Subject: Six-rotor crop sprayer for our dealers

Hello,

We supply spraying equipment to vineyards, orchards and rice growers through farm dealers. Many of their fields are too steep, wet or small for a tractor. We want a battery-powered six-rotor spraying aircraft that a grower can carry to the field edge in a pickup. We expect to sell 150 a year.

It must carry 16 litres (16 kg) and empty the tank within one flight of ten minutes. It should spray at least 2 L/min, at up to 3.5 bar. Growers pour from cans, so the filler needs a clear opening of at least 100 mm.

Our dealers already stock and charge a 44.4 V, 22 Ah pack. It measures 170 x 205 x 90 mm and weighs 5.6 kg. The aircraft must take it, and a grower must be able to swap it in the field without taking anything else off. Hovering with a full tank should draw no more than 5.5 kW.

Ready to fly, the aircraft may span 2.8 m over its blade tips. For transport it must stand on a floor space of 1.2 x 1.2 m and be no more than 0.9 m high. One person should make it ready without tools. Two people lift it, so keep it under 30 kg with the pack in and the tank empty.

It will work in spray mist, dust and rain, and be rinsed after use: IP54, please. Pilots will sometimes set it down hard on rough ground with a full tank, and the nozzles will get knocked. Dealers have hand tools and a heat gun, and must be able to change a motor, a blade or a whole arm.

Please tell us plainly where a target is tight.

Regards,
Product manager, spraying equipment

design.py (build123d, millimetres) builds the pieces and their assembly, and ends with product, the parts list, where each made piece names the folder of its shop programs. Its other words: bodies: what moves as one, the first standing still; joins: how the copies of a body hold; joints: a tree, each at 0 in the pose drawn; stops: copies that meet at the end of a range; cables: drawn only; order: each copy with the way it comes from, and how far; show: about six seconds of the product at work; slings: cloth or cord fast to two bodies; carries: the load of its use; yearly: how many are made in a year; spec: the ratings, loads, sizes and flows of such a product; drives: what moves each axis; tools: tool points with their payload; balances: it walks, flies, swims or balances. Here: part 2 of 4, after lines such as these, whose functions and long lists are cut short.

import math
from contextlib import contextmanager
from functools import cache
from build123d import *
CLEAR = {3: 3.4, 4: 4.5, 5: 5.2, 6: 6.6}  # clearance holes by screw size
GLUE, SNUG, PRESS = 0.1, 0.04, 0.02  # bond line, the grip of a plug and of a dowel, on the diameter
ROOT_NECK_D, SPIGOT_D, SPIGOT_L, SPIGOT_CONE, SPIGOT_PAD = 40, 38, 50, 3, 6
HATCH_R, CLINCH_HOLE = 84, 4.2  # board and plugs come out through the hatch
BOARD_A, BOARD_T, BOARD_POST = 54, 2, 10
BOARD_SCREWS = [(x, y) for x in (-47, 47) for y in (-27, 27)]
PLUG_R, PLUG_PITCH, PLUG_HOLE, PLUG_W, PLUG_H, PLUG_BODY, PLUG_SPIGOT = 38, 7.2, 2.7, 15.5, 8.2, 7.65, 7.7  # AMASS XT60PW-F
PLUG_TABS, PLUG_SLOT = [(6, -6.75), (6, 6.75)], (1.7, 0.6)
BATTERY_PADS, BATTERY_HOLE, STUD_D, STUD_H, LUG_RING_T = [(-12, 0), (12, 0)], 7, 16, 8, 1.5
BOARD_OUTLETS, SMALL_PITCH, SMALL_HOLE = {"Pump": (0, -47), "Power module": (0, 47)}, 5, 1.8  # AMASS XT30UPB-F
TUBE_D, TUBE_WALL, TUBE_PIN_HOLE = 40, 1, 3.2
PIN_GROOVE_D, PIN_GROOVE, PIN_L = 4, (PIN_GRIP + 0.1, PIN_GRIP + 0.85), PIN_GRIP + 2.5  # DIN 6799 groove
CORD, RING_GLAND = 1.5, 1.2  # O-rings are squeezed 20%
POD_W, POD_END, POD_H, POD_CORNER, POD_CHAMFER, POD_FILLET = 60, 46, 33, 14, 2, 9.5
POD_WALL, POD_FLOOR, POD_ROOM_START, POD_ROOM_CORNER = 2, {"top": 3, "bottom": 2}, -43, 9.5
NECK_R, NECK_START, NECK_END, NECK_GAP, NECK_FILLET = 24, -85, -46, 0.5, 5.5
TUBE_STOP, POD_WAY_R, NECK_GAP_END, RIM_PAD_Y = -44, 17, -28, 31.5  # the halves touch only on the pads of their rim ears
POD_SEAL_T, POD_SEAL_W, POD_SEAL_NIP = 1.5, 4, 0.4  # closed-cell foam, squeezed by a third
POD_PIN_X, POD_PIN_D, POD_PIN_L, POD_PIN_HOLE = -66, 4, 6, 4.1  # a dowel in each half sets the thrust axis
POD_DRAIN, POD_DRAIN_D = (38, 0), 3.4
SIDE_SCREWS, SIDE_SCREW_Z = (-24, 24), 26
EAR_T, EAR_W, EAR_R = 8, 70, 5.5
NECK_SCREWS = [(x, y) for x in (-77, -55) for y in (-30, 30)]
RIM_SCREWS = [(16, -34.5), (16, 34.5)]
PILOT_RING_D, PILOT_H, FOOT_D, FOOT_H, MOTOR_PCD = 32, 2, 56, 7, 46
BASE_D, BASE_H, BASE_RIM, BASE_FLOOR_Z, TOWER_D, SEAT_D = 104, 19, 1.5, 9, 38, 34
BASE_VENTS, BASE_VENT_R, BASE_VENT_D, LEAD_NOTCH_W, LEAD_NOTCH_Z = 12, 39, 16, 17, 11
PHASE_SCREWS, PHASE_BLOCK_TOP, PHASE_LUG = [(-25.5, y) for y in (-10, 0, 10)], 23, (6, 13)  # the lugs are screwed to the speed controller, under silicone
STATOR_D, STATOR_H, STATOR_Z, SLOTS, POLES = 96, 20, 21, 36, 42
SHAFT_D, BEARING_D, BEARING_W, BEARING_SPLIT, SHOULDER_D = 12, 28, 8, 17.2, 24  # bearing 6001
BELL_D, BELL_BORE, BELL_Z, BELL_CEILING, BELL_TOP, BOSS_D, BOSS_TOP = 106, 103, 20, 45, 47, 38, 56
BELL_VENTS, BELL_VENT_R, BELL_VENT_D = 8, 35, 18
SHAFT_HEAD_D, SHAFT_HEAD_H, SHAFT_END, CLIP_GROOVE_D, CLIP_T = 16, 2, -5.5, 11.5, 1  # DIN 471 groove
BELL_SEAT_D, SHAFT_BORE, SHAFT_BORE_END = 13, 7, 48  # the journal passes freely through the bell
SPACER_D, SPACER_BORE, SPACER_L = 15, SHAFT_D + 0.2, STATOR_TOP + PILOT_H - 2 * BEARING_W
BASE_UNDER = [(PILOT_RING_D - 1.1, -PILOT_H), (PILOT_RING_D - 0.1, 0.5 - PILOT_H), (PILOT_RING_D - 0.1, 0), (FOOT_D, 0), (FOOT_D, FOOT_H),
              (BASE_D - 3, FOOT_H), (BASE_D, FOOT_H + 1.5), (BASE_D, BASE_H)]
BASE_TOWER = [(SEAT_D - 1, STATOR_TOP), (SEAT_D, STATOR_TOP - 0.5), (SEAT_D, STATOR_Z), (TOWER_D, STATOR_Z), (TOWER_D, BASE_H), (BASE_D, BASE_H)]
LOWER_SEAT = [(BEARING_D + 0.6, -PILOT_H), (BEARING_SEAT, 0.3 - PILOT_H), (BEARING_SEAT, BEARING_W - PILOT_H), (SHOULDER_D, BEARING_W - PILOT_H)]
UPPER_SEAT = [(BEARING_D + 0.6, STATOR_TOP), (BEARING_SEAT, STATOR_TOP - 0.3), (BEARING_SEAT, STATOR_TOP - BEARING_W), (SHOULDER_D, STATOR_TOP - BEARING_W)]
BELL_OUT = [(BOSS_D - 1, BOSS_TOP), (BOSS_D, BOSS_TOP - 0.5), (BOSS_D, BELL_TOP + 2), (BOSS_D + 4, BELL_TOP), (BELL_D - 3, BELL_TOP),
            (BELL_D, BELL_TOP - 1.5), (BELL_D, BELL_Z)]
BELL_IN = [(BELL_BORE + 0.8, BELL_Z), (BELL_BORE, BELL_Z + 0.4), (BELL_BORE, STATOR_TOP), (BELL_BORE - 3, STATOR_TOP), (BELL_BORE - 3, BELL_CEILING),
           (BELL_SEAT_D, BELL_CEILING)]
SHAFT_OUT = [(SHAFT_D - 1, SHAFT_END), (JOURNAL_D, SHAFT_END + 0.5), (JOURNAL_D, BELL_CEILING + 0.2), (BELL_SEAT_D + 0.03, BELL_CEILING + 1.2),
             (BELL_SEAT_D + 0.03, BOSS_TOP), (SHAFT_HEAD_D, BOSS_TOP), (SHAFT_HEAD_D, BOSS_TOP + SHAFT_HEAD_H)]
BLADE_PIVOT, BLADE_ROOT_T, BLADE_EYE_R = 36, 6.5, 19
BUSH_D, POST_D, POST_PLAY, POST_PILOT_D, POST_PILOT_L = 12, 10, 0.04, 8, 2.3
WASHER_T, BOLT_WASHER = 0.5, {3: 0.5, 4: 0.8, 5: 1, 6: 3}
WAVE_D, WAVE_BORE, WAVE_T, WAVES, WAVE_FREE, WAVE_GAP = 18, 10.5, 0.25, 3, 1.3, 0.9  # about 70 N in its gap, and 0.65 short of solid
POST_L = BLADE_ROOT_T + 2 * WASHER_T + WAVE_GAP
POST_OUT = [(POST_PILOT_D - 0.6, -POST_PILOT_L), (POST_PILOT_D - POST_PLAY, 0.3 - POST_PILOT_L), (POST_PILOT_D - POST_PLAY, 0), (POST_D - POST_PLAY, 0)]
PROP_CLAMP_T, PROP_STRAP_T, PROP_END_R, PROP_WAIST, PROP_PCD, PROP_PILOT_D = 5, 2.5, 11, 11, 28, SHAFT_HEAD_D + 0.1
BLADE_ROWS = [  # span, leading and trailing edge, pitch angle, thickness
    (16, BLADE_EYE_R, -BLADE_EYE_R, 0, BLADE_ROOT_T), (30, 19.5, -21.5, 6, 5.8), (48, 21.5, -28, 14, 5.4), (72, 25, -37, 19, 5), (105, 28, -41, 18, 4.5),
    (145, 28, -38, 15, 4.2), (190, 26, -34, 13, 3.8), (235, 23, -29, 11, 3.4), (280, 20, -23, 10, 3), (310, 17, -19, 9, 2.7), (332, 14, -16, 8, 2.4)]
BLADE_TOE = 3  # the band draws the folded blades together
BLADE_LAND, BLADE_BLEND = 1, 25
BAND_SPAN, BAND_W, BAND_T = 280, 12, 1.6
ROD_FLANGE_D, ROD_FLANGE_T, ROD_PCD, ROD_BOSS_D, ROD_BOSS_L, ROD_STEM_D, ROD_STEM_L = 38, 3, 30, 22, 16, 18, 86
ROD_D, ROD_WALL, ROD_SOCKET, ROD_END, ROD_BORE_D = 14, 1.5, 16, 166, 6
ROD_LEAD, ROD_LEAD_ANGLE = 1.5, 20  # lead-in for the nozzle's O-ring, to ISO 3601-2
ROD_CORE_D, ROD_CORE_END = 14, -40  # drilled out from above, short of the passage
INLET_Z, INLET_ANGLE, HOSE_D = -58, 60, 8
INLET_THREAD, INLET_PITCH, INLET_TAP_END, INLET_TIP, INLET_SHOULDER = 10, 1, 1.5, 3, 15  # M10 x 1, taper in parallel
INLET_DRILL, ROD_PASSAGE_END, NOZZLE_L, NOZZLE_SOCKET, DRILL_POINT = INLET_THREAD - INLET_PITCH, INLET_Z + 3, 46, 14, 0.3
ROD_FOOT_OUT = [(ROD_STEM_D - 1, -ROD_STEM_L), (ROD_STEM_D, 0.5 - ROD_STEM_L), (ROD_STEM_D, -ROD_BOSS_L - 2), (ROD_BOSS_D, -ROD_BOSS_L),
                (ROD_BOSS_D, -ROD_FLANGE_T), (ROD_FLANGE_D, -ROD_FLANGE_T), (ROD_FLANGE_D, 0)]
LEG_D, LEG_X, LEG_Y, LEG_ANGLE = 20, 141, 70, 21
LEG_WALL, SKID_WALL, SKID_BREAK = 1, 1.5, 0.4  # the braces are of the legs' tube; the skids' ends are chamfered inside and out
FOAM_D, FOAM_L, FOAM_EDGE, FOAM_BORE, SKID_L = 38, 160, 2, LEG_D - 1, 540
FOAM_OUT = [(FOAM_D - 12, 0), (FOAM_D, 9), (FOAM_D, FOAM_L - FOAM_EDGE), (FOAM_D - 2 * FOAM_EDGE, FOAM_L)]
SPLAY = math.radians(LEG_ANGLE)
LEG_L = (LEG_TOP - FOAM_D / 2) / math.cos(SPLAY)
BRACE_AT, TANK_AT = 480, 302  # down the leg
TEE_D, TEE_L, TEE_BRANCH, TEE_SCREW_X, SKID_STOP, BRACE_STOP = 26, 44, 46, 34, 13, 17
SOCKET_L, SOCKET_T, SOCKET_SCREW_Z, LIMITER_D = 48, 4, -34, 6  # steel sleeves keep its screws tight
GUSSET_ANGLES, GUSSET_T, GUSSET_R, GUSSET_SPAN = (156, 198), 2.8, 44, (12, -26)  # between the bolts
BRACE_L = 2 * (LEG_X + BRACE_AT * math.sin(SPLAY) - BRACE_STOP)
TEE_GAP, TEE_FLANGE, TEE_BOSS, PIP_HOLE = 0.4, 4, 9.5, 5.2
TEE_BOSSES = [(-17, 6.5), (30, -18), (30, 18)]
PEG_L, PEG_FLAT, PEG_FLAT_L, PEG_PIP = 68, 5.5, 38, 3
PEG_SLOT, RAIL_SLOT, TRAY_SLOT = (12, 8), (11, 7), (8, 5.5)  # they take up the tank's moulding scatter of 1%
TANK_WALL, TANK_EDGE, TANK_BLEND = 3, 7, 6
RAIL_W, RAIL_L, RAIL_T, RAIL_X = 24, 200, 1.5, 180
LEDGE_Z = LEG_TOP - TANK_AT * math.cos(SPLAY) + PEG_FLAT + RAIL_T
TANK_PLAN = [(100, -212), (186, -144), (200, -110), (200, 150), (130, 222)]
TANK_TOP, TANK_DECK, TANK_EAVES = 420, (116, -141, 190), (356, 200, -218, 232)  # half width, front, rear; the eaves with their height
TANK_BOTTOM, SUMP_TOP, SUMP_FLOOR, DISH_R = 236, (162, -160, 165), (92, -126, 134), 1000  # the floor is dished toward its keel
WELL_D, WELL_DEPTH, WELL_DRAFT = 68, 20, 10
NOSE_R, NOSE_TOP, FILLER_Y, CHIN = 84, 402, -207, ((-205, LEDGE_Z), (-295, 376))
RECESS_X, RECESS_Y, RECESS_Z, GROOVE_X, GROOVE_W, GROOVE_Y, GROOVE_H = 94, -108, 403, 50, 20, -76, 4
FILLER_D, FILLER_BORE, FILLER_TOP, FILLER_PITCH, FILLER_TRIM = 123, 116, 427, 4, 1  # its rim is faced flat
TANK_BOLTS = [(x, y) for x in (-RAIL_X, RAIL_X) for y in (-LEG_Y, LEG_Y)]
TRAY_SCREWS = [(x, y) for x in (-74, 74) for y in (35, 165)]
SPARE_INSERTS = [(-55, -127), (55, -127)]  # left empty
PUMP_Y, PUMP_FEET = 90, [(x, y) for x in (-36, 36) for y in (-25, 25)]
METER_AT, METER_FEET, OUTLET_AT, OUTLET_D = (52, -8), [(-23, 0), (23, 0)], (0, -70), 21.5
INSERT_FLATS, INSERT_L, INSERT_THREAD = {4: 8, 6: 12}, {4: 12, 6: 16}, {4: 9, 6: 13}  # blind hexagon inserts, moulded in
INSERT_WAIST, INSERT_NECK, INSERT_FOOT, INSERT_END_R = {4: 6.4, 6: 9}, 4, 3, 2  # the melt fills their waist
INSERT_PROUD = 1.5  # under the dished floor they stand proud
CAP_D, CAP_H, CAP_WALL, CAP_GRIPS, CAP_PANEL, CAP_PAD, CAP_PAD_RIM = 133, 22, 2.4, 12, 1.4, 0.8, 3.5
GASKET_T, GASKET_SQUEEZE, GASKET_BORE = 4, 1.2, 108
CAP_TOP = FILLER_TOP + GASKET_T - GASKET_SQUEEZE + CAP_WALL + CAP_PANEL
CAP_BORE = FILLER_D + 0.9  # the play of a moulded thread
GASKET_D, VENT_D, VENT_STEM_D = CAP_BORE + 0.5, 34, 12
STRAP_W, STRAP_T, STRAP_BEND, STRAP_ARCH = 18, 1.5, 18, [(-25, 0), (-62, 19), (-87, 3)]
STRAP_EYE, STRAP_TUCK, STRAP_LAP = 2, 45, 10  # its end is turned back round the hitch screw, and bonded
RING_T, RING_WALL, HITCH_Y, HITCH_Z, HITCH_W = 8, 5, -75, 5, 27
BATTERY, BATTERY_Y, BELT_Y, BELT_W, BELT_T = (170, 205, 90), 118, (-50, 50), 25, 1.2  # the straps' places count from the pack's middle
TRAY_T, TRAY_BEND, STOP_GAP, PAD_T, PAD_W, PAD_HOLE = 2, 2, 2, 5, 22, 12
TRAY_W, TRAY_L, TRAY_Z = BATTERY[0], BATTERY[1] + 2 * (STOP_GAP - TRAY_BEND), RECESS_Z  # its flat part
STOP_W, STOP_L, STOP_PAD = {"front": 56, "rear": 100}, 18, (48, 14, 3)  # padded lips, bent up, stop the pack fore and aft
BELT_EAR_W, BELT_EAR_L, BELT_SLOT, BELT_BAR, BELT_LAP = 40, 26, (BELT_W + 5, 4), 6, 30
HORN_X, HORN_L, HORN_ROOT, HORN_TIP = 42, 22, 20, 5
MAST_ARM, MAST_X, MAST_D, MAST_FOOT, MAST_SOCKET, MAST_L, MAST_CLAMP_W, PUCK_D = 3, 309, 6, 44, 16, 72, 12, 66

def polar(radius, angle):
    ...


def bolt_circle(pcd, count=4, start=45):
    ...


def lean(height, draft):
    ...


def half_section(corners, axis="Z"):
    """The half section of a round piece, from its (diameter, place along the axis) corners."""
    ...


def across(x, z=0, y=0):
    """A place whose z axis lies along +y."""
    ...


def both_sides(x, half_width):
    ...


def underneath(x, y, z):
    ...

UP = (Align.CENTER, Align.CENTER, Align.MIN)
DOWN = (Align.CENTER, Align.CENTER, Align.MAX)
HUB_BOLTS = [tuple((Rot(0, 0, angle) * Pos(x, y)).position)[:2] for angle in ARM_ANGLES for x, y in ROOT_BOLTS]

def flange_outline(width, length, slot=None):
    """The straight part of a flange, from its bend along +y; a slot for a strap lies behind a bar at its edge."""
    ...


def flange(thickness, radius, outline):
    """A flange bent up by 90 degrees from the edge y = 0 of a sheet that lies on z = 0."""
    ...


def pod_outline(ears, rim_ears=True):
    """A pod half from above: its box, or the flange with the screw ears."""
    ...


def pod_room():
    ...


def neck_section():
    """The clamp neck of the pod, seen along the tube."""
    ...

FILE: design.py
def pod_half(floor, flange_hole, floor_holes, side_holes=()):
    with BuildPart() as half:
        extrude(pod_outline(False), POD_H)
        chamfer([e for e in half.edges().group_by(Axis.Z)[-1] if e.center().X > NECK_START + 1], POD_CHAMFER)
        extrude(pod_outline(True), EAR_T, dir=(0, 0, 1))
        with BuildSketch(Plane.YZ.offset(NECK_START)):
            Rectangle(EAR_W + 8, POD_H + 1, align=(Align.CENTER, Align.MIN))
            add(neck_section(), mode=Mode.SUBTRACT)
        extrude(amount=NECK_END - NECK_START, mode=Mode.SUBTRACT)
        with BuildSketch(), Locations((NECK_START, 0)):  # relieved, so that the screws squeeze the tube and the gasket
            Rectangle(NECK_GAP_END - NECK_START, 2 * EAR_W, align=(Align.MIN, Align.CENTER))
            Rectangle(POD_END - NECK_START, 2 * RIM_PAD_Y, align=(Align.MIN, Align.CENTER))
        extrude(amount=NECK_GAP, mode=Mode.SUBTRACT)
        extrude(pod_room(), POD_H - floor, mode=Mode.SUBTRACT)
        seat = [(0, NECK_START), (TUBE_D, NECK_START), (TUBE_D, TUBE_STOP), (2 * POD_WAY_R, TUBE_STOP), (2 * POD_WAY_R, -35), (0, -35)]
        revolve(half_section(seat, "X"), Axis.X, mode=Mode.SUBTRACT)
        for places, d in [(NECK_SCREWS + RIM_SCREWS, flange_hole), ([(POD_PIN_X, 0)], POD_PIN_D - PRESS), *floor_holes]:
            with Locations(places):
                Cylinder(d / 2, POD_H, align=UP, mode=Mode.SUBTRACT)
        for x in side_holes:
            with Locations(across(x, SIDE_SCREW_Z)):
                Cylinder(CLEAR[3] / 2, POD_W, mode=Mode.SUBTRACT)
    return half.part


@cache
def make_pod_top():
    return pod_half(POD_FLOOR["top"], 4, [(bolt_circle(MOTOR_PCD), CLEAR[4]), ([(0, 0)], PILOT_RING_D)])


@cache
def make_pod_bottom():
    return pod_half(POD_FLOOR["bottom"], CLEAR[4], [(bolt_circle(ROD_PCD), CLEAR[3]), ([POD_DRAIN], POD_DRAIN_D)], SIDE_SCREWS)


@cache
def make_pod_gasket():
    """Closes the split all round the speed controller's room, and presses on both sides of the tube."""
    with BuildPart() as gasket:
        with BuildSketch():
            add(pod_outline(True, rim_ears=False))
            add(offset(pod_room(), POD_WALL - POD_SEAL_W, mode=Mode.PRIVATE), mode=Mode.SUBTRACT)
            Rectangle(-NECK_START, TUBE_D - 2 * POD_SEAL_NIP, align=(Align.MAX, Align.CENTER), mode=Mode.SUBTRACT)
            with Locations(NECK_SCREWS):
                Circle(CLEAR[4] / 2, mode=Mode.SUBTRACT)
        extrude(amount=POD_SEAL_T)
    return gasket.part


@cache
def make_motor_base():
    with BuildPart() as base:
        revolve(half_section([*BASE_UNDER[:-1], *BASE_TOWER[::-1], *UPPER_SEAT, *LOWER_SEAT[::-1]]), Axis.Z)
        with BuildSketch(Plane.XY.offset(BASE_FLOOR_Z)):  # room for the windings
            Circle(BASE_D / 2 - BASE_RIM)
            Circle(TOWER_D / 2, mode=Mode.SUBTRACT)
        extrude(amount=BASE_H, mode=Mode.SUBTRACT)
        with PolarLocations(BASE_VENT_R, BASE_VENTS, 180 / BASE_VENTS):
            Hole(BASE_VENT_D / 2, BASE_H)
        with Locations(bolt_circle(MOTOR_PCD)):
            Hole(2, BASE_H)
        with Locations((-BASE_D / 2, 0, LEAD_NOTCH_Z)):
            Box(10, LEAD_NOTCH_W, BASE_H, align=UP, mode=Mode.SUBTRACT)
    return base.part


@cache
def make_bell():
    # Balanced with its magnets and shaft by dabs of putty
    with BuildPart() as bell:
        revolve(half_section([*BELL_OUT, *BELL_IN, (BELL_IN[-1][0], BOSS_TOP)]), Axis.Z)
        with Locations((0, 0, BOSS_TOP)):
            with PolarLocations(BELL_VENT_R, BELL_VENTS, 180 / BELL_VENTS):
                Hole(BELL_VENT_D / 2, BOSS_TOP - BELL_CEILING + 1)
            with Locations(bolt_circle(PROP_PCD)):
                Hole(2, BOSS_TOP - BELL_CEILING + 1)
    return bell.part


CLIP_GROOVE = (-PILOT_H - CLIP_T - 0.1, -PILOT_H)


@cache
def make_shaft():
    with BuildPart() as shaft:
        bore = [(0, SHAFT_BORE_END + DRILL_POINT * SHAFT_BORE), (SHAFT_BORE, SHAFT_BORE_END), (SHAFT_BORE, SHAFT_END)]
        revolve(half_section([*bore, *SHAFT_OUT, (0, BOSS_TOP + SHAFT_HEAD_H)]), Axis.Z)
        revolve(half_section([(CLIP_GROOVE_D, CLIP_GROOVE[0]), (SHAFT_D + 1, CLIP_GROOVE[0]), (SHAFT_D + 1, CLIP_GROOVE[1]),
                              (CLIP_GROOVE_D, CLIP_GROOVE[1])]), Axis.Z, mode=Mode.SUBTRACT)
    return shaft.part


@cache
def make_bearing_spacer():
    """Stands between the inner rings, so that the shaft is pressed in against an anvil and not through the balls."""
    return plain_tube(SPACER_D, (SPACER_D - SPACER_BORE) / 2, SPACER_L)


# ======================================================================== Propeller
BLADE_PIVOTS = [(0, BLADE_PIVOT), (0, -BLADE_PIVOT)]


@cache
def make_prop_clamp():
    with BuildPart() as clamp:
        with BuildSketch() as bar:
            SlotCenterToCenter(2 * BLADE_PIVOT, 2 * PROP_END_R, rotation=90)
            Circle(BOSS_D / 2 + 1)
            fillet(bar.vertices().filter_by_position(Axis.Y, -BOSS_D / 2, BOSS_D / 2), 10)
        extrude(amount=PROP_CLAMP_T)
        Hole(PROP_PILOT_D / 2)
        with Locations(bolt_circle(PROP_PCD)):
            Hole(CLEAR[4] / 2)
        with Locations(BLADE_PIVOTS):
            Hole(POST_PILOT_D / 2)
    return clamp.part


@cache
def make_prop_strap():
    """Ties the tops of the two blade posts; its waist lets a key past, so that the propeller comes off whole."""
    with BuildPart() as strap:
        with BuildSketch() as bar:
            Rectangle(PROP_WAIST, 2 * BLADE_PIVOT)
            with Locations(BLADE_PIVOTS):
                Circle(PROP_END_R)
            fillet([v for v in bar.vertices() if abs(abs(v.X) - PROP_WAIST / 2) < 0.01], 10)
        extrude(amount=PROP_STRAP_T)
        with Locations(BLADE_PIVOTS):
            Hole(POST_PILOT_D / 2)
    return strap.part


@cache
def make_blade_post():
    """Its pilots take the blade's pull in double shear; the bolt clamps it solid between clamp and strap, and carries none."""
    with BuildPart() as post:
        revolve(half_section([(CLEAR[5], -POST_PILOT_L), *POST_OUT, *[(d, POST_L - z) for d, z in POST_OUT[::-1]], (CLEAR[5], POST_L + POST_PILOT_L)]), Axis.Z)
    return post.part


@cache
def make_blade_bush():
    return plain_tube(BUSH_D, (BUSH_D - POST_D) / 2, BLADE_ROOT_T)


def blade_section(span, lead, trail, pitch, thick):
    """A flat-bottomed aerofoil with blunt edges; at the root it squares up into the eye."""
    square = math.exp(-((span - BLADE_ROWS[0][0]) / BLADE_BLEND) ** 2)
    nose, tail = (edge + (thick - edge) * square for edge in (0.45 * thick, BLADE_LAND))
    back = [(0, nose), (0.1, 0.8 * thick + 0.2 * nose), (0.3, thick), (0.65, 0.7 * thick + 0.3 * tail), (1, tail)]
    ends = (lead - lean(nose, 3), trail + lean(tail, 3))
    top = [(span, y := ends[0] + (ends[1] - ends[0]) * f, lean(y, pitch) + h) for f, h in back]
    front, rear = (span, lead, lean(lead, pitch)), (span, trail, lean(trail, pitch))
    curve = Edge.make_spline([Vector(p) for p in top], parameters=[f for f, _ in back])
    return Face(Wire([Edge.make_line(front, top[0]), curve, Edge.make_line(top[-1], rear), Edge.make_line(rear, front)]))


@cache
def make_blade_ccw():
    """Moulded round a bronze bush; blades are weighed and paired."""
    span, slant = BLADE_ROWS[0][0], lean(BLADE_ROOT_T, 3)
    with BuildPart() as blade:
        loft([blade_section(*row) for row in BLADE_ROWS])
        extrude(blade_section(*BLADE_ROWS[0]), span, dir=(-1, 0, 0))
        Cone(BLADE_EYE_R, BLADE_EYE_R - slant, BLADE_ROOT_T, arc_size=180, rotation=(0, 0, 90), align=None)
        split(bisect_by=Plane.YZ.offset(0.15 - BLADE_EYE_R), keep=Keep.TOP)  # a land for the gate
        Hole(BUSH_D / 2, 2 * BLADE_ROOT_T)
    return blade.part


@cache
def make_blade_cw():
    with BuildPart() as blade:
        add(mirror(make_blade_ccw(), Plane.XZ, mode=Mode.PRIVATE))
    return blade.part


BLADE_Z = POD_H + BOSS_TOP + PROP_CLAMP_T + WASHER_T


def rubber_band(hand):
    """Looped once round the tube, and stretched over both folded blades; x along the arm, from the tube's axis."""
    _, lead, trail, pitch, thick = next(row for row in BLADE_ROWS if row[0] == BAND_SPAN)
    edges = [(side * (BLADE_PIVOT - lean(BAND_SPAN, BLADE_TOE)) - hand * y, BLADE_Z + lean(y, pitch)) for side in (1, -1) for y in (lead, trail)]
    left, right = min(edges), max(edges)
    touch = [polar(TUBE_D / 2, math.degrees(math.atan2(z, y)) + way * math.degrees(math.acos(TUBE_D / 2 / math.hypot(y, z))))
             for (y, z), way in ((left, 1), (right, -1))]
    noses = sorted(edges, key=lambda p: p[1])[2:]
    corners = [left, *[(y, z + thick) for y, z in sorted({left, right, *noses})], right]
    with BuildPart() as band:
        with BuildSketch(Plane.YZ) as loop:
            with BuildLine():
                Polyline(touch[0], *corners, touch[1])
                ThreePointArc(touch[1], (0, -TUBE_D / 2), touch[0])
            inside = make_face()
            offset(amount=BAND_T)
            add(inside, mode=Mode.SUBTRACT)
            Circle(TUBE_D / 2 + BAND_T)
            Circle(TUBE_D / 2, mode=Mode.SUBTRACT)
        extrude(amount=-BAND_W)
    return band.part


@cache
def make_band_ccw():
    return rubber_band(1)


@cache
def make_band_cw():
    return rubber_band(-1)


# ======================================================================== Nozzle rod
INLET = Pos(0, 0, INLET_Z) * Rot(0, -INLET_ANGLE, 0)


@cache
def make_rod_foot():
    bore = [(0, ROD_PASSAGE_END + DRILL_POINT * ROD_BORE_D), (ROD_BORE_D, ROD_PASSAGE_END), (ROD_BORE_D, ROD_SOCKET - ROD_STEM_L),
            (ROD_D + GLUE, ROD_SOCKET - ROD_STEM_L), (ROD_D + GLUE, -ROD_STEM_L)]
    core = [(ROD_CORE_D, 0), (ROD_CORE_D, ROD_CORE_END), (0, ROD_CORE_END - DRILL_POINT * ROD_CORE_D)]
    with BuildPart() as foot:
        revolve(half_section([*ROD_FOOT_OUT, *core, *bore]), Axis.Z)
        with Locations(bolt_circle(ROD_PCD)):
            Hole(CLEAR[3] / 2, ROD_FLANGE_T + 1)
        with Locations(INLET):
            Cylinder(INLET_DRILL / 2, 20, align=UP, mode=Mode.SUBTRACT)
            Cone(0, INLET_DRILL / 2, DRILL_POINT * INLET_DRILL, align=DOWN, mode=Mode.SUBTRACT)
        with Locations(INLET * Pos(0, 0, INLET_TAP_END)):
            Cylinder(INLET_THREAD / 2, 20, align=UP, mode=Mode.SUBTRACT)
    return foot.part


def plain_tube(d, wall, length):
    with BuildPart() as tube:
        with BuildSketch():
            Circle(d / 2)
            Circle(d / 2 - wall, mode=Mode.SUBTRACT)
        extrude(amount=length)
    return tube.part


ROD_L = ROD_END - ROD_STEM_L + ROD_SOCKET
ROD_TIP = [(ROD_D - 2 * lean(ROD_LEAD, ROD_LEAD_ANGLE), 0), (ROD_D, ROD_LEAD)]


@cache
def make_nozzle_rod():
    """Both ends are coned, so that either opens the nozzle's O-ring without shaving it."""
    bore = ROD_D - 2 * ROD_WALL
    with BuildPart() as rod:
        revolve(half_section([(bore, 0), *ROD_TIP, *[(d, ROD_L - z) for d, z in ROD_TIP[::-1]], (bore, ROD_L)]), Axis.Z)
    return rod.part


# ======================================================================== Landing gear
HUB_UNDERSIDE = Rot(0, LEG_ANGLE, 0)  # as a leg sees it
SOCKET_BOLTS = [(x - LEG_X, y - LEG_Y) for x, y in HUB_BOLTS if x > 0 and y > 0 and math.hypot(x - LEG_X, y - LEG_Y) < 50]
SEAT_DRAFT = 0.55


def socket_flange(inset):
    corners = sorted([*SOCKET_BOLTS, (9, -8), (7, 9)], key=lambda p: math.atan2(p[1], p[0] + 20))
    with BuildSketch() as flange:
        Polygon(*corners, align=None)
        offset(amount=8 - inset)
    return flange.sketch


def leg_socket(hand, drilled=True):
    top = HUB_UNDERSIDE * socket_flange(0)
    under = Pos(0, 0, -SOCKET_T / math.cos(SPLAY)) * HUB_UNDERSIDE * socket_flange(0.2)
    high, low = GUSSET_SPAN
    with BuildPart() as socket:
        with BuildSketch(Plane.XY.offset(high)):
            with Locations([Rot(0, 0, angle) for angle in GUSSET_ANGLES]):
                Rectangle(GUSSET_R + 2, GUSSET_T, align=(Align.MIN, Align.CENTER))
        extrude(amount=low - high, taper=0.7)
        with Locations((0, 0, high)):
            Cone(TEE_D / 2 - 1, GUSSET_R, high - low, align=DOWN, mode=Mode.INTERSECT)
        with Locations((0, 0, 6)):
            Cone(TEE_D / 2 + 0.2, TEE_D / 2 + 0.9, SOCKET_L + 6, align=DOWN)
        split(bisect_by=Plane(HUB_UNDERSIDE).offset(-1), keep=Keep.BOTTOM)
        loft([top, under], ruled=True)
        with Locations((0, 0, 6)):
            Cone((LEG_D + GLUE) / 2 + lean(SOCKET_L + 6, SEAT_DRAFT), (LEG_D + GLUE) / 2, SOCKET_L + 6, align=DOWN, mode=Mode.SUBTRACT)
        if drilled:
            with Locations(HUB_UNDERSIDE), Locations(SOCKET_BOLTS):
                Hole(LIMITER_D / 2, SOCKET_T + 1)
            with Locations(across(0, SOCKET_SCREW_Z)):
                Cylinder(CLEAR[3] / 2, 2 * TEE_D, mode=Mode.SUBTRACT)
        if hand < 0:
            mirror(about=Plane.XZ, mode=Mode.REPLACE)
    return socket.part


@cache
def make_socket_a():
    return leg_socket(1)


@cache
def make_socket_b():
    return leg_socket(-1)


def tee_bores():
    """Half sections of the skid tee's bores: one end of the run along z, and the branch along x. Each widens toward its mouth."""
    d = LEG_D + GLUE
    run = [(0, 0), (d, 0), (d + 2 * lean(TEE_L / 2, SEAT_DRAFT), TEE_L / 2), (0, TEE_L / 2)]
    branch = [(0, 0), (15.6, 0), (16, SKID_STOP), (d, SKID_STOP), (d + 2 * lean(TEE_BRANCH - SKID_STOP, SEAT_DRAFT), TEE_BRANCH), (0, TEE_BRANCH)]
    return run, branch


@cache
def make_skid_tee():
    """Its run lies along z, and its branch points along +x."""
    run, branch = tee_bores()
    with BuildPart() as tee:
        Cylinder(TEE_D / 2 + 0.4, TEE_L)
        with BuildSketch(Plane.YZ):
            Circle(TEE_D / 2)
        extrude(amount=TEE_BRANCH)
        with Locations(both_sides(0, 0) + both_sides(TEE_SCREW_X, 0)):  # bolt pads
            Cone(4.6, 4, TEE_D / 2 + 1, align=UP)
        for end in (Rot(0, 0, 0), Rot(180, 0, 0)):
            revolve(end * half_section(run), Axis.Z, mode=Mode.SUBTRACT)
        revolve(half_section(branch, "X"), Axis.X, mode=Mode.SUBTRACT)
        with Locations(across(0), across(TEE_SCREW_X)):
            Cylinder(CLEAR[3] / 2, 2 * TEE_D, mode=Mode.SUBTRACT)
    return tee.part


def leg_tee_half(side):
    """Half of a clamp tee, on that side of y = 0; its run leans with the leg, and its branch points along +x."""
    along_leg, end = Axis((0, 0, 0), HUB_UNDERSIDE.z_axis.direction), TEE_L / 2
    run = [(0, -end), (LEG_D - 1, -end), (TEE_D + 0.8, 1 - end), (TEE_D + 0.8, end - 1), (LEG_D - 1, end), (0, end)]
    branch = [(0, 0), (TEE_D, 0), (TEE_D, TEE_BRANCH - 1), (LEG_D - 1, TEE_BRANCH), (0, TEE_BRANCH)]
    seat = [(0, 0), (15, 0), (15, BRACE_STOP - 1), (LEG_D, BRACE_STOP), (LEG_D, TEE_BRANCH), (0, TEE_BRANCH)]
    with BuildPart() as half:
        revolve(HUB_UNDERSIDE * half_section(run), along_leg)
        revolve(half_section(branch, "X"), Axis.X)
        with BuildSketch(Plane.XZ) as flange:
            Polygon(*TEE_BOSSES, align=None)
            offset(amount=5)
        extrude(flange.sketch, TEE_FLANGE, both=True, taper=2)
        split(bisect_by=Plane((0, side * TEE_GAP, 0), z_dir=(0, side, 0)), keep=Keep.TOP)
        with Locations(HUB_UNDERSIDE):
            Cylinder(LEG_D / 2, TEE_L + 20, mode=Mode.SUBTRACT)
        revolve(half_section(seat, "X"), Axis.X, mode=Mode.SUBTRACT)
        with Locations([across(x, z, side * TEE_GAP) for x, z in TEE_BOSSES]):
            if side > 0:
                Cylinder(1.6, TEE_FLANGE, align=UP, mode=Mode.SUBTRACT)
            else:  # bosses for the thread-forming screws
                Cone(3.2, 3.5, TEE_BOSS, align=DOWN)
                Cone(1.22, 1.1, TEE_BOSS, align=DOWN, mode=Mode.SUBTRACT)
        if side > 0:
            with Locations(across(0, 0, LEG_D / 2 + 1), across(TEE_SCREW_X, 0, LEG_D / 2 + 1)):  # pips locate both tubes
                Cylinder(PIP_HOLE / 2 - 0.15, 3, align=DOWN)
    return half.part


@cache
def make_leg_tee_a():
    return leg_tee_half(1)


@cache
def make_leg_tee_b():
    return leg_tee_half(-1)


# Holes in the tubes: the place along z, the side in degrees, and the diameter. Bolt holes go through both walls.
LEG_HOLES = [(SOCKET_SCREW_Z, 90, CLEAR[3]), (-TANK_AT, 270, PIP_HOLE), (-BRACE_AT, 270, PIP_HOLE), (TEE_SCREW_X - LEG_L, 0, CLEAR[3])]
SKID_HOLES = [(SKID_L / 2 - LEG_Y, 0, CLEAR[3]), (SKID_L / 2 + LEG_Y, 0, CLEAR[3])]
BRACE_HOLES = [(TEE_SCREW_X - BRACE_STOP, 90, PIP_HOLE), (BRACE_L - TEE_SCREW_X + BRACE_STOP, 270, PIP_HOLE)]


def on_tube(z, side):
    return Pos(0, 0, z) * Rot(0, 0, side) * Rot(0, 90, 0) * Pos(0, 0, LEG_D / 2)

def gear_tube(start, end, holes, wall=LEG_WALL, mitred=False):
    with BuildPart() as tube:
        with Locations((0, 0, start)):
            add(plain_tube(LEG_D, wall, end - start))
        if mitred:
            split(bisect_by=Plane(HUB_UNDERSIDE), keep=Keep.BOTTOM)
        for z, side, d in holes:
            with Locations(on_tube(z, side)):
                Hole(d / 2, LEG_D / 2 if d == PIP_HOLE else LEG_D + 1)
    return tube.part


@cache
def make_leg():
    return gear_tube(SKID_STOP - LEG_L, LEG_D, LEG_HOLES, mitred=True)


@cache
def make_skid():
    with BuildPart() as skid:
        add(gear_tube(0, SKID_L, SKID_HOLES, SKID_WALL))
        ends = skid.edges().group_by(Axis.Z)
        chamfer(ends[0] + ends[-1], SKID_BREAK)
    return skid.part


@cache
def make_brace():
    return gear_tube(0, BRACE_L, BRACE_HOLES)


@cache
def make_foam():
    with BuildPart() as foam:
        revolve(half_section([(FOAM_BORE, 0), *FOAM_OUT, (FOAM_BORE, FOAM_L)]), Axis.Z)
    return foam.part


PEG_BOLT_X = LEG_X + TANK_AT * math.sin(SPLAY) - BRACE_STOP - TANK_BOLTS[-1][0]


def peg_slot():
    with BuildSketch() as slot, Locations((PEG_BOLT_X, 0)):
        SlotOverall(*PEG_SLOT)
    return slot.sketch


@cache
def make_tank_peg():
    with BuildPart() as peg:
        with BuildSketch(Plane.YZ):
            Circle(LEG_D / 2)
        extrude(amount=PEG_L)
        with BuildSketch(Plane.XZ):
            with Locations((PEG_L, 0)):
                Rectangle(2 * PEG_FLAT_L, LEG_D + 2)
                Rectangle(2 * PEG_FLAT_L, 2 * PEG_FLAT, mode=Mode.SUBTRACT)
        extrude(amount=LEG_D, both=True, mode=Mode.SUBTRACT)
        extrude(peg_slot(), LEG_D, both=True, mode=Mode.SUBTRACT)
        with Locations(across(TEE_SCREW_X - BRACE_STOP, 0, LEG_D / 2)):
            Hole(PIP_HOLE / 2, PEG_PIP)
            with Locations((0, 0, -PEG_PIP)):
                Cone(0, PIP_HOLE / 2, DRILL_POINT * PIP_HOLE, align=DOWN, mode=Mode.SUBTRACT)
    return peg.part


# ======================================================================== Tank
def oblong(z, half_width, front, rear):
    with BuildSketch(Plane.XY.offset(z)) as outline:
        with Locations((0, (front + rear) / 2)):
            Rectangle(2 * half_width, rear - front)
    return outline.sketch


def frustum(low, high, wall):
    """A block between two oblongs, its four sides moved in by wall."""
    rise = high[0] - low[0]
    insets = [wall * math.hypot(1, (b - a) / rise) * way for a, b, way in zip(low[1:], high[1:], (-1, 1, -1))]
    return Solid.make_loft([oblong(z, *[s + i for s, i in zip(sides, insets)]).wire() for z, *sides in (low, high)], ruled=True)


def extended(low, high, z):
    return (z, *[a + (b - a) * (z - low[0]) / (high[0] - low[0]) for a, b in zip(low[1:], high[1:])])


CHIN_PLANE = Plane((0, *CHIN[0]), z_dir=(0, CHIN[1][1] - CHIN[0][1], CHIN[0][0] - CHIN[1][0]))


def creases(body, hollow):
    """The sharp edges of a solid: its inside corners, or its outside ones."""
    sides = {}
    for face in body.faces():
        for edge in face.edges():
            sides.setdefault(edge, []).append(face.normal_at(edge @ 0.5))
    return ShapeList(edge for edge, (a, *b) in sides.items()
                     if b and a.get_angle(b[0]) > 8 and body.is_inside(edge @ 0.5 + (a - b[0]).normalized() * 0.1) == hollow)


@cache
def tank_body(wall):
    """The tank as a solid: its outside, or the room that a wall of that thickness leaves."""
    edge, deck, floor = TANK_EDGE - wall, (TANK_TOP, *TANK_DECK), (TANK_BOTTOM, *SUMP_FLOOR)
    with BuildPart() as shoulders:
        with BuildSketch(Plane.XY.offset(LEDGE_Z + wall)):
            Polygon(*TANK_PLAN, *[(-x, y) for x, y in TANK_PLAN[::-1]], align=None)
            offset(amount=-wall, kind=Kind.INTERSECTION)
        extrude(amount=TANK_TOP - LEDGE_Z - 2 * wall, taper=2)
        add(frustum(extended(TANK_EAVES, deck, LEDGE_Z - 5), extended(TANK_EAVES, deck, TANK_TOP + 5), wall), mode=Mode.INTERSECT)
        fillet(shoulders.edges(), edge)
    with BuildPart() as recess:
        low, high = (RECESS_Z, RECESS_X, RECESS_Y, 300), (TANK_TOP + 10, RECESS_X + 8, RECESS_Y - 12, 300)
        add(frustum(extended(low, high, RECESS_Z - wall), high, -wall))
        fillet(recess.edges().filter_by_position(Axis.Y, -200, 200).filter_by_position(Axis.Z, 0, TANK_TOP + 5), 5 + wall)
        low, high = (RECESS_Z - GROOVE_H, GROOVE_W / 2 - GROOVE_H, GROOVE_Y + GROOVE_H, 300), (RECESS_Z, GROOVE_W / 2, GROOVE_Y, 300)
        with Locations((-GROOVE_X, 0), (GROOVE_X, 0)):
            add(frustum(extended(low, high, low[0] - wall), extended(low, high, RECESS_Z + 1 - wall), -wall))
    with BuildPart() as nose:
        with BuildSketch(Plane.XY.offset(LEDGE_Z + wall + 1)):
            with Locations((0, FILLER_Y)):
                Circle(NOSE_R - wall)
                Rectangle(2 * (NOSE_R - wall), 90, align=(Align.CENTER, Align.MIN))
        extrude(amount=NOSE_TOP - LEDGE_Z - 2 * wall - 1, taper=3)
        split(bisect_by=CHIN_PLANE.offset(wall), keep=Keep.TOP)
        fillet([e for e in nose.edges() if e.center().Y < FILLER_Y + 80 and abs(e.tangent_at().Z) < 0.9], edge)
    with BuildPart() as sump:
        add(frustum(extended(floor, (LEDGE_Z, *SUMP_TOP), TANK_BOTTOM - 1), extended(floor, (LEDGE_Z, *SUMP_TOP), LEDGE_Z + wall + 1), wall))
        with Locations(across(0, TANK_BOTTOM + DISH_R) * Rot(0, 0, 180)):
            Cylinder(DISH_R - wall, 600, mode=Mode.INTERSECT)
        fillet(sump.edges().filter_by_position(Axis.Z, 0, LEDGE_Z - 5), 22 - wall)
    with BuildPart() as well:
        with BuildSketch(Plane.XY.offset(TANK_BOTTOM - WELL_DEPTH + wall)), Locations(OUTLET_AT):
            Circle(WELL_D / 2 - lean(WELL_DEPTH - wall, WELL_DRAFT) - wall / math.cos(math.radians(WELL_DRAFT)))
        extrude(amount=WELL_DEPTH + 5, taper=-WELL_DRAFT)
        fillet(well.edges().group_by(Axis.Z)[0], edge)
    with BuildPart() as tank:
        add(shoulders.part)
        add(recess.part, mode=Mode.SUBTRACT)
        with Locations((0, FILLER_Y, NOSE_TOP - wall)):  # room for the cap
            Cone(CAP_D / 2 + 2 + wall, CAP_D / 2 + 5 + wall, 30, align=UP, mode=Mode.SUBTRACT)
        fillet(creases(tank.part, False).filter_by_position(Axis.Z, TANK_TOP - wall - 0.1, TANK_TOP), 6 - wall)
        add([nose.part, sump.part, well.part])
        fillet(creases(tank.part, True).filter_by_position(Axis.Z, 0, TANK_BOTTOM + 10), TANK_BLEND + wall)
        fillet(creases(tank.part, True).filter_by_position(Axis.Z, LEDGE_Z, LEDGE_Z + wall + 0.1), TANK_BLEND + wall)
        fillet(creases(tank.part, True).filter_by_position(Axis.Y, -400, TANK_DECK[1] + 10), 2 + wall)
        with Locations((0, FILLER_Y, NOSE_TOP - 12)):
            Cylinder(FILLER_D / 2 - wall, FILLER_TOP + FILLER_TRIM - NOSE_TOP + 12 - wall, align=UP)
        if wall:
            fillet([e for e in tank.edges().filter_by(GeomType.CIRCLE) if abs(e.radius + wall - FILLER_D / 2) < 0.01 and e.center().Z < NOSE_TOP], 1.5 * wall)
    return tank.part


# The faces of the tank's inserts; z points out of its wall.
PUMP_Z, WELL_Z = TANK_BOTTOM - INSERT_PROUD, TANK_BOTTOM - WELL_DEPTH
TRAY_INSERTS = [Pos(x, y, TRAY_Z) for x, y in TRAY_SCREWS]
PUMP_INSERTS = [underneath(x, PUMP_Y + y, PUMP_Z) for x, y in PUMP_FEET]
METER_INSERTS = [underneath(METER_AT[0] + x, METER_AT[1] + y, PUMP_Z) for x, y in METER_FEET]
TANK_INSERTS = {4: [*TRAY_INSERTS, *PUMP_INSERTS, *METER_INSERTS, *[Pos(x, y, TANK_TOP) for x, y in SPARE_INSERTS]],
                6: [underneath(x, y, LEDGE_Z) for x, y in TANK_BOLTS]}


@cache
def insert_body(size):
    """The outside of an insert: its hexagon takes the screw's torque, and the foot behind its waist the pull."""
    with BuildPart() as body:
        with Locations((0, 0, -INSERT_L[size])):
            Cylinder(INSERT_FLATS[size] / 2, INSERT_FOOT, align=UP)
        fillet(body.edges().group_by(Axis.Z)[0], INSERT_END_R)
        Cylinder(INSERT_WAIST[size] / 2, INSERT_L[size] - INSERT_FOOT, align=DOWN)
        with BuildSketch():
            RegularPolygon(INSERT_FLATS[size] / 2, 6, major_radius=False)
        extrude(amount=INSERT_FOOT + INSERT_NECK - INSERT_L[size])
    return body.part


@cache
def insert_cover(size, wall):
    """The wall that the melt lays on an insert; it rounds off the hexagon, and dips at the waist."""
    head_r, head_l = INSERT_FLATS[size] / math.sqrt(3) - 0.2, INSERT_L[size] - INSERT_FOOT - INSERT_NECK
    with BuildPart() as cover:
        with BuildSketch(Plane.XZ) as section:
            with Locations((0, INSERT_FOOT / 2 - INSERT_L[size])):
                Rectangle(INSERT_FLATS[size] + 2 * wall, INSERT_FOOT + 2 * wall)
            fillet(section.vertices().group_by(Axis.Y)[0], INSERT_END_R + wall)
            fillet(section.vertices().group_by(Axis.Y)[-1], wall)
            with Locations((0, -head_l / 2)):
                RectangleRounded(2 * (head_r + wall), head_l + 2 * wall, wall)
            fillet(section.vertices().filter_by_position(Axis.Y, -head_l - INSERT_NECK + 0.1, -head_l - 0.1), wall)
            split(bisect_by=Plane.YZ)
        revolve(axis=Axis.Z)
    return cover.part


@cache
def tank_moulding(wall):
    """The tank's outside or inside with its inserts moulded in: the wall runs on, whole and uncut, over each of them."""
    with BuildPart() as moulding:
        add(tank_body(wall))
        for size, places in TANK_INSERTS.items():
            add([place * (insert_cover(size, wall) if wall else insert_body(size)) for place in places], mode=Mode.SUBTRACT)
    return moulding.part


@cache
def make_tank():
    with BuildPart() as tank:
        add(tank_moulding(0))
        add(tank_moulding(TANK_WALL), mode=Mode.SUBTRACT)
        with Locations((0, FILLER_Y, FILLER_TOP)):
            Cylinder(FILLER_D, FILLER_TRIM, align=UP, mode=Mode.SUBTRACT)
            Hole(FILLER_BORE / 2, TANK_WALL + 1)
        with Locations(underneath(*OUTLET_AT, WELL_Z)):
            Hole(OUTLET_D / 2, TANK_WALL + 1)
    return tank.part


@cache
def make_tank_rail():
    """Lies between two pegs and a ledge of the tank, and spreads their load; the bolts clamp it to the inserts."""
    with BuildPart() as rail:
        with BuildSketch():
            RectangleRounded(RAIL_W, RAIL_L, 6)
            with Locations((0, -LEG_Y), (0, LEG_Y)):
                SlotOverall(*RAIL_SLOT, rotation=90, mode=Mode.SUBTRACT)
        extrude(amount=RAIL_T)
    return rail.part


@cache
def make_cap():
    """Its top lies at z = 0; it has twelve finger flutes, and three sunk panels between its spokes, each with a raised pad."""
    with BuildPart() as cap:
        with Locations((0, 0, -CAP_H)):
            Cone(CAP_D / 2, CAP_D / 2 - lean(CAP_H, 1.5), CAP_H, align=UP)
        fillet(cap.edges().group_by(Axis.Z)[-1], 3)
        with Locations((0, 0, -CAP_H)), PolarLocations(CAP_D / 2 + 24, CAP_GRIPS, 15):
            Cone(26, 26.6, CAP_H, align=UP, mode=Mode.SUBTRACT)
        with BuildSketch() as panels:
            Circle(CAP_D / 2 - 11)
            Circle(VENT_D / 2 + 6, mode=Mode.SUBTRACT)
            with PolarLocations(CAP_D / 4, 3, 90):
                Rectangle(CAP_D / 2, 22, mode=Mode.SUBTRACT)
            fillet(panels.vertices(), 4)
        extrude(amount=-CAP_PANEL, taper=30, mode=Mode.SUBTRACT)
        with BuildSketch(Plane.XY.offset(-CAP_PANEL)) as pads:
            Circle(CAP_D / 2 - 11 - CAP_PAD_RIM)
            Circle(VENT_D / 2 + 6 + CAP_PAD_RIM, mode=Mode.SUBTRACT)
            with PolarLocations(CAP_D / 4, 3, 90):
                Rectangle(CAP_D / 2, 22 + 2 * CAP_PAD_RIM, mode=Mode.SUBTRACT)
            fillet(pads.vertices(), 2)
        extrude(amount=CAP_PAD, taper=30)
        with Locations((0, 0, -CAP_WALL - CAP_PANEL)):
            Cone(CAP_BORE / 2 + lean(CAP_H, SEAT_DRAFT), CAP_BORE / 2, CAP_H, align=DOWN, mode=Mode.SUBTRACT)
            Cone(VENT_D / 2 + 2, VENT_D / 2, CAP_PANEL, align=UP, mode=Mode.SUBTRACT)
        Hole(VENT_STEM_D / 2)
    return cap.part


VENT_NECK, VENT_H, VENT_HOLE, VENT_END = STRAP_T + 0.3, 4, 2, -6
VENT_STEM, VENT_BARB, VENT_CATCH, VALVE_D, VALVE_SEAT = VENT_STEM_D + 0.08, VENT_STEM_D + 0.9, -CAP_WALL - 0.1, 6, -2
VENT_OUT = [(VENT_STEM_D - 1, VENT_END), (VENT_BARB, VENT_CATCH - 0.5), (VENT_BARB, VENT_CATCH), (VENT_STEM, VENT_CATCH), (VENT_STEM, 0),
            (VENT_STEM_D + 3, 0), (VENT_STEM_D + 3, VENT_NECK),
            (VENT_D, VENT_NECK), (VENT_D, VENT_NECK + VENT_H - 1), (VENT_D - 2, VENT_NECK + VENT_H)]


@cache
def make_vent():
    """Snaps through the cap and keeps the strap; a duckbill in its stem lets air in and no liquid out."""
    with BuildPart() as vent:
        revolve(half_section([(VENT_HOLE, VALVE_SEAT), (VALVE_D, VALVE_SEAT), (VALVE_D, VENT_END), *VENT_OUT, (VENT_HOLE, VENT_OUT[-1][1])]), Axis.Z)
    return vent.part


@cache
def make_gasket():
    return plain_tube(GASKET_D, (GASKET_D - GASKET_BORE) / 2, GASKET_T)


STRAP_END_D, STRAP_HOLE, STRAP_HITCH = 28, VENT_STEM_D + 3.5, (HITCH_Y, NOSE_TOP + HITCH_Z - CAP_TOP)


def strap_line():
    """The middle of the strap, from the vent: over an arch, round the hitch screw, and back onto itself."""
    arch, eye_r = [Vector(y, z + STRAP_T / 2) for y, z in [(0, 0), *STRAP_ARCH]], STRAP_EYE + STRAP_T / 2
    fall, tuck = Vector(STRAP_HITCH) - arch[-1], math.radians(STRAP_TUCK)
    way = fall.normalized().rotate(Axis.Z, -math.degrees(math.asin(eye_r / fall.length)))
    touch = arch[-1] + way * fall.dot(way)
    with BuildLine() as line:
        FilletPolyline(*arch, touch, radius=STRAP_BEND)
        eye = JernArc(touch, way, eye_r, 180 + STRAP_TUCK)
        slope = Line(eye @ 1, eye @ 1 + (eye % 1) * (2 * eye_r * math.cos(tuck) - STRAP_T - GLUE) / math.sin(tuck))
        back = JernArc(slope @ 1, slope % 1, eye_r, -STRAP_TUCK)
        Line(back @ 1, back @ 1 - way * STRAP_LAP)
    return line.wire()


def strap_end():
    """The round end that turns on the vent's neck."""
    with BuildSketch() as end:
        Circle(STRAP_END_D / 2)
        Circle(STRAP_HOLE / 2, mode=Mode.SUBTRACT)
    return end.sketch


@cache
def make_cap_strap():
    """Its arch stays slack until the cap is off its thread."""
    with BuildPart() as strap:
        with BuildSketch(Plane.YZ):
            trace(strap_line().edges(), STRAP_T)
        extrude(amount=STRAP_W / 2, both=True)
        Cylinder(STRAP_HOLE / 2, STRAP_T, align=UP, mode=Mode.SUBTRACT)
        extrude(strap_end(), STRAP_T)
    return strap.part


RING_SCREW = Pos(0, -CAP_D / 2, RING_T / 2) * Rot(0, 90, 0)
HITCH = Pos(0, HITCH_Y, HITCH_Z) * Rot(0, 90, 0)


@cache
def make_neck_ring():
    """A slit collar under the cap; its two ears carry the strap's hitch."""
    with BuildPart() as ring:
        Cylinder(FILLER_D / 2 + RING_WALL, RING_T, align=UP)
        with BuildSketch(Plane.YZ):
            with Locations((HITCH_Y, HITCH_Z)):
                Circle(HITCH_Z - 0.5)
            with Locations((HITCH_Y, 0)):
                Rectangle(16, RING_T, align=(Align.MIN, Align.MIN))
        extrude(amount=HITCH_W / 2, both=True)
        with Locations((0, HITCH_Y, 0)):
            Box(STRAP_W + 1, 2 * STRAP_EYE + 6, 40, mode=Mode.SUBTRACT)
            Box(2, 40, 40, mode=Mode.SUBTRACT)
        Hole(FILLER_D / 2)
        with Locations(HITCH):
            Hole(CLEAR[3] / 2)
        with Locations(RING_SCREW):
            Hole(1.2)
            Cylinder(1.6, HITCH_W, align=UP, mode=Mode.SUBTRACT)
            with Locations((0, 0, HITCH_W / 2 - 3)):
                Cylinder(3, HITCH_W, align=UP, mode=Mode.SUBTRACT)
    return ring.part


TRAY_HOLES = [(x, y - BATTERY_Y) for x, y in TRAY_SCREWS]


def tray_plate():
    """The part of the tray that stays flat. Its screw slots point to the middle of their pattern, toward which the tank shrinks."""
    middle = sum(y for _, y in TRAY_HOLES) / len(TRAY_HOLES)
    with BuildSketch() as plate:
        RectangleRounded(TRAY_W, TRAY_L, 8)
        with Locations((-HORN_X, -TRAY_L / 2), (HORN_X, -TRAY_L / 2)):
            Polygon((-HORN_ROOT / 2, 0), (-HORN_TIP / 2, -HORN_L), (HORN_TIP / 2, -HORN_L), (HORN_ROOT / 2, 0), align=None)
        fillet(plate.vertices().group_by(Axis.Y)[0], 2)
        for side in (1, -1):
            with Locations([(side * 34, y) for y in range(-75, 76, 25)]):
                SlotOverall(60, 16, rotation=side * 30, mode=Mode.SUBTRACT)
        with Locations([Pos(x, y) * Rot(0, 0, math.degrees(math.atan2(y - middle, x))) for x, y in TRAY_HOLES]):
            SlotOverall(*TRAY_SLOT, mode=Mode.SUBTRACT)
    return plate.sketch


def tray_flanges():
    """Four slotted ears for the straps, and the two end stops: each one's edge of the plate, with y outward, and its outline."""
    ears = [(Rot(0, 0, turn) * Pos(y, TRAY_W / 2), flange_outline(BELT_EAR_W, BELT_EAR_L, BELT_SLOT)) for turn in (90, -90) for y in BELT_Y]
    return ears + [(Rot(0, 0, turn) * Pos(0, TRAY_L / 2), flange_outline(STOP_W[end], STOP_L)) for turn, end in ((180, "front"), (0, "rear"))]


@cache
def make_tray():
    """The pack is set down between its stops and ears; the straps go through the ears, clear above the tank, and only hold it down."""
    with BuildPart() as tray:
        extrude(tray_plate(), TRAY_T)
        for edge, outline in tray_flanges():
            add(edge * flange(TRAY_T, TRAY_BEND, outline))
    return tray.part


@cache
def make_battery_pad():
    """One of two strips under the battery; the tray's screw heads lie in its holes."""
    with BuildPart() as pad:
        with BuildSketch():
            RectangleRounded(PAD_W, TRAY_L - 10, 4)
            with Locations([(0, y) for x, y in TRAY_HOLES if x > 0]):
                Circle(PAD_HOLE / 2, mode=Mode.SUBTRACT)
        extrude(amount=PAD_T)
    return pad.part


@cache
def make_stop_pad():
    """Stuck inside an end stop; the pack squeezes it by a third, and so has no play and meets no metal."""
    with BuildPart() as pad:
        with BuildSketch():
            RectangleRounded(*STOP_PAD[:2], 3)
        extrude(amount=STOP_PAD[2])
    return pad.part


# ======================================================================== Antenna mount and board
MAST_CLAMP_R, MAST_EAR_Z, MAST_EAR_W = ROOT_NECK_D / 2 + 3, -28, 10


@cache
def make_mast_clamp():
    with BuildPart() as clamp:
        with BuildSketch(Plane.YZ):
            Circle(MAST_CLAMP_R)
            Rectangle(MAST_EAR_W, 4.5 - MAST_EAR_Z, align=(Align.CENTER, Align.MAX))
        extrude(amount=MAST_CLAMP_W / 2, both=True)
        Cone(MAST_CLAMP_W / 2 - 0.1, 5, MAST_FOOT, align=UP)
        with Locations(Rot(0, 90, 0)):
            Hole(ROOT_NECK_D / 2)
        Box(MAST_CLAMP_W, 2, 40, align=DOWN, mode=Mode.SUBTRACT)
        with Locations(across(0, MAST_EAR_Z)):
            Hole(CLEAR[3] / 2)
        with Locations((0, 0, MAST_FOOT)):
            Cylinder((MAST_D + 0.2) / 2, MAST_SOCKET, align=DOWN, mode=Mode.SUBTRACT)
    return clamp.part


@cache
def make_mast():
    with BuildPart() as mast:
        Cylinder(MAST_D / 2, MAST_L + MAST_SOCKET, align=UP)
    return mast.part


def board_outline():
    with BuildSketch() as outline:
        RegularPolygon(BOARD_A, 6, major_radius=False, rotation=30)
    return outline.sketch


@cache
def make_board():
    """Power distribution: the battery in the middle, an arm socket at each edge."""
    with BuildPart() as board:
        extrude(board_outline(), BOARD_T)
        with PolarLocations(PLUG_R, 6), GridLocations(0, PLUG_PITCH, 1, 2):
            Hole(PLUG_HOLE / 2)
        with BuildSketch():
            with PolarLocations(PLUG_R, 6), Locations(PLUG_TABS):
                SlotOverall(*PLUG_SLOT)
        extrude(amount=BOARD_T, mode=Mode.SUBTRACT)
        for places, d in ((BOARD_SCREWS, 3.2), (BATTERY_PADS, BATTERY_HOLE)):
            with Locations(places):
                Hole(d / 2)
        with Locations(list(BOARD_OUTLETS.values())), GridLocations(SMALL_PITCH, 0, 2, 1):
            Hole(SMALL_HOLE / 2)
    return board.part


# ======================================================================== Bought parts
HEADS = {"ISO4762": {3: (5.5, 3, 2.5), 4: (7, 4, 3), 5: (8.5, 5, 4), 6: (10, 6, 5)},
         "ISO7380": {3: (5.7, 1.65, 2), 4: (7.6, 2.2, 2.5)}, "ISO10642": {3: (6.72, 1.86, 2)}}
NUTS = {3: (5.5, 4), 5: (8, 7.1), 6: (10, 7)}


@cache
def make_screw(standard, d, length):
    head, high, key = HEADS[standard][d]
    shank = [(0, -length), (0.8 * d, -length), (d, 0.1 * d - length)]
    crown_of_head = {"ISO4762": [(d, 0), (head, 0), (head, 0.9 * high), (0.9 * head, high)],
                     "ISO7380": [(d, 0), (head, 0), (head, 0.15 * high), (0.9 * head, 0.4 * high), (0.72 * head, 0.75 * high), (0.45 * head, high)],
                     "ISO10642": [(d, -high), (head, 0)]}[standard]
    top = crown_of_head[-1][1]
    with BuildPart() as screw:
        revolve(half_section([*shank, *crown_of_head, (0, top)]), Axis.Z)
        with BuildSketch(Plane.XY.offset(top)):
            RegularPolygon(key / 2, 6, major_radius=False)
        extrude(amount=-0.55 * high, mode=Mode.SUBTRACT)
    return screw.part


@cache
def make_tapping_screw(length):
    with BuildPart() as screw:
        revolve(half_section([(0, -length), (0.6, -length), (2.9, 2.3 - length), (2.9, 0), (5.5, 0), (5.5, 1.4), (3.6, 2.4), (0, 2.4)]), Axis.Z)
    return screw.part


@cache
def make_nut(d, flange=0):
    flats, high = NUTS[d]
    with BuildPart() as nut:
        with BuildSketch():
            RegularPolygon(flats / 2, 6, major_radius=False)
        extrude(amount=0.8 * d)
        Cylinder(0.46 * flats, high, align=UP)
        if flange:
            revolve(half_section([(0, 0), (flange, 0), (flange, 1), (0.9 * flats, 2), (0, 2)]), Axis.Z)
        Hole(d / 2)
    return nut.part


@cache
def make_dowel(d, length):
    with BuildPart() as dowel:
        Cylinder(d / 2, length, align=UP)
        chamfer(dowel.edges().filter_by(GeomType.CIRCLE), d / 10)
    return dowel.part


@cache
def make_pin_clip():
    with BuildPart() as clip:
        with BuildSketch():
            Circle(4.5)
            Circle(PIN_GROOVE_D / 2, mode=Mode.SUBTRACT)
            Rectangle(3.4, 5, align=(Align.CENTER, Align.MAX), mode=Mode.SUBTRACT)
        extrude(amount=0.7)
    return clip.part


@cache
def make_clinch_nut():
    with BuildPart() as nut:
        revolve(half_section([(3, -0.9), (CLINCH_HOLE, -0.9), (CLINCH_HOLE, 0), (6.3, 0), (6.3, 1.5), (3, 1.5)]), Axis.Z)
    return nut.part


@cache
def make_o_ring(bore):
    with BuildPart() as ring:
        Torus((bore + CORD) / 2, CORD / 2)
    return ring.part


@cache
def make_ring(outside, bore, high):
    return plain_tube(outside, (outside - bore) / 2, high)


@cache
def make_wave_washer():
    """At its free height."""
    rise = (WAVE_FREE - WAVE_T) / 2
    rims = [Edge.make_spline([Vector(*polar(d / 2, a), polar(rise, WAVES * a)[0] - WAVE_T / 2) for a in range(0, 360, 15)], periodic=True,
                             parameters=list(range(25))) for d in (WAVE_BORE, WAVE_D)]
    with BuildPart() as washer:
        add(Solid.extrude(Face.make_surface_from_curves(*rims), Vector(0, 0, WAVE_T)))
    return washer.part


@cache
def make_circlip():
    with BuildPart() as clip:
        with BuildSketch():
            with Locations((0.4, 0)):
                Circle(7.5)
            Circle(CLIP_GROOVE_D / 2, mode=Mode.SUBTRACT)
            Rectangle(10, 2, align=(Align.MAX, Align.CENTER), mode=Mode.SUBTRACT)
        extrude(amount=CLIP_T)
    return clip.part


@cache
def make_stator():
    """36 wound teeth on a spoked carrier."""
    with BuildPart() as stator:
        with BuildSketch():
            Circle(34)
            Circle(30, mode=Mode.SUBTRACT)
            Circle(SEAT_D / 2 + 3)
            with PolarLocations(25, 6):
                Rectangle(12, 3)
            Circle((SEAT_D + 0.05) / 2, mode=Mode.SUBTRACT)
            with PolarLocations(40, SLOTS):
                Rectangle(14, 3)
            with PolarLocations(STATOR_D / 2 - 0.9, SLOTS):
                Rectangle(1.6, 6.4)
        extrude(amount=STATOR_H)
        with Locations((0, 0, STATOR_H / 2)), PolarLocations(40.2, SLOTS):
            Box(11, 5.6, STATOR_H + 5)
    return stator.part


@cache
def make_magnet_ring():
    with BuildPart() as ring:
        with BuildSketch():
            Circle((BELL_BORE - GLUE) / 2)
            Circle(BELL_BORE / 2 - 1.4, mode=Mode.SUBTRACT)
            with PolarLocations(STATOR_D / 2 + 1.45, POLES):
                Rectangle(2, 6)
        extrude(amount=STATOR_H)
    return ring.part


SPREADER_W = POD_W - 2 * POD_WALL - 0.1
SPREADER_HOLES = [Pos(0, 0, POD_H - POD_FLOOR["bottom"] - SIDE_SCREW_Z) * side for x in SIDE_SCREWS for side in both_sides(x, SPREADER_W / 2)]


@cache
def make_speed_controller():
    """Potted board on a heat spreader, with its power transistors and two capacitors; the pod, in the propeller's wash, takes its heat."""
    with BuildPart() as esc:
        with BuildSketch():
            RectangleRounded(62, 44, 5)
            with Locations([(x, 0) for x in SIDE_SCREWS]):
                Rectangle(7, SPREADER_W)
        extrude(amount=9)
        with Locations((0, 0, 9)):
            Box(56, 40, 1.6, align=UP)
            with Locations((-12, 0, 1.6)), GridLocations(10, 11, 2, 3):
                Box(6, 8, 1.5, align=UP)
            with Locations((-26, 0, 0)):
                Box(8, 30, 14, align=UP)
        with Locations([Pos(14, y, 15.2) * Rot(0, 90, 0) for y in (-9, 9)]):
            Cylinder(5, 25)
        with Locations(bolt_circle(ROD_PCD)):
            Cylinder(1.5, 8, align=UP, mode=Mode.SUBTRACT)
        with Locations([(x, y, PHASE_BLOCK_TOP) for x, y in PHASE_SCREWS]):
            Cylinder(1.5, 7, align=DOWN, mode=Mode.SUBTRACT)
        with Locations(SPREADER_HOLES):
            Hole(1.5, 6)
    return esc.part
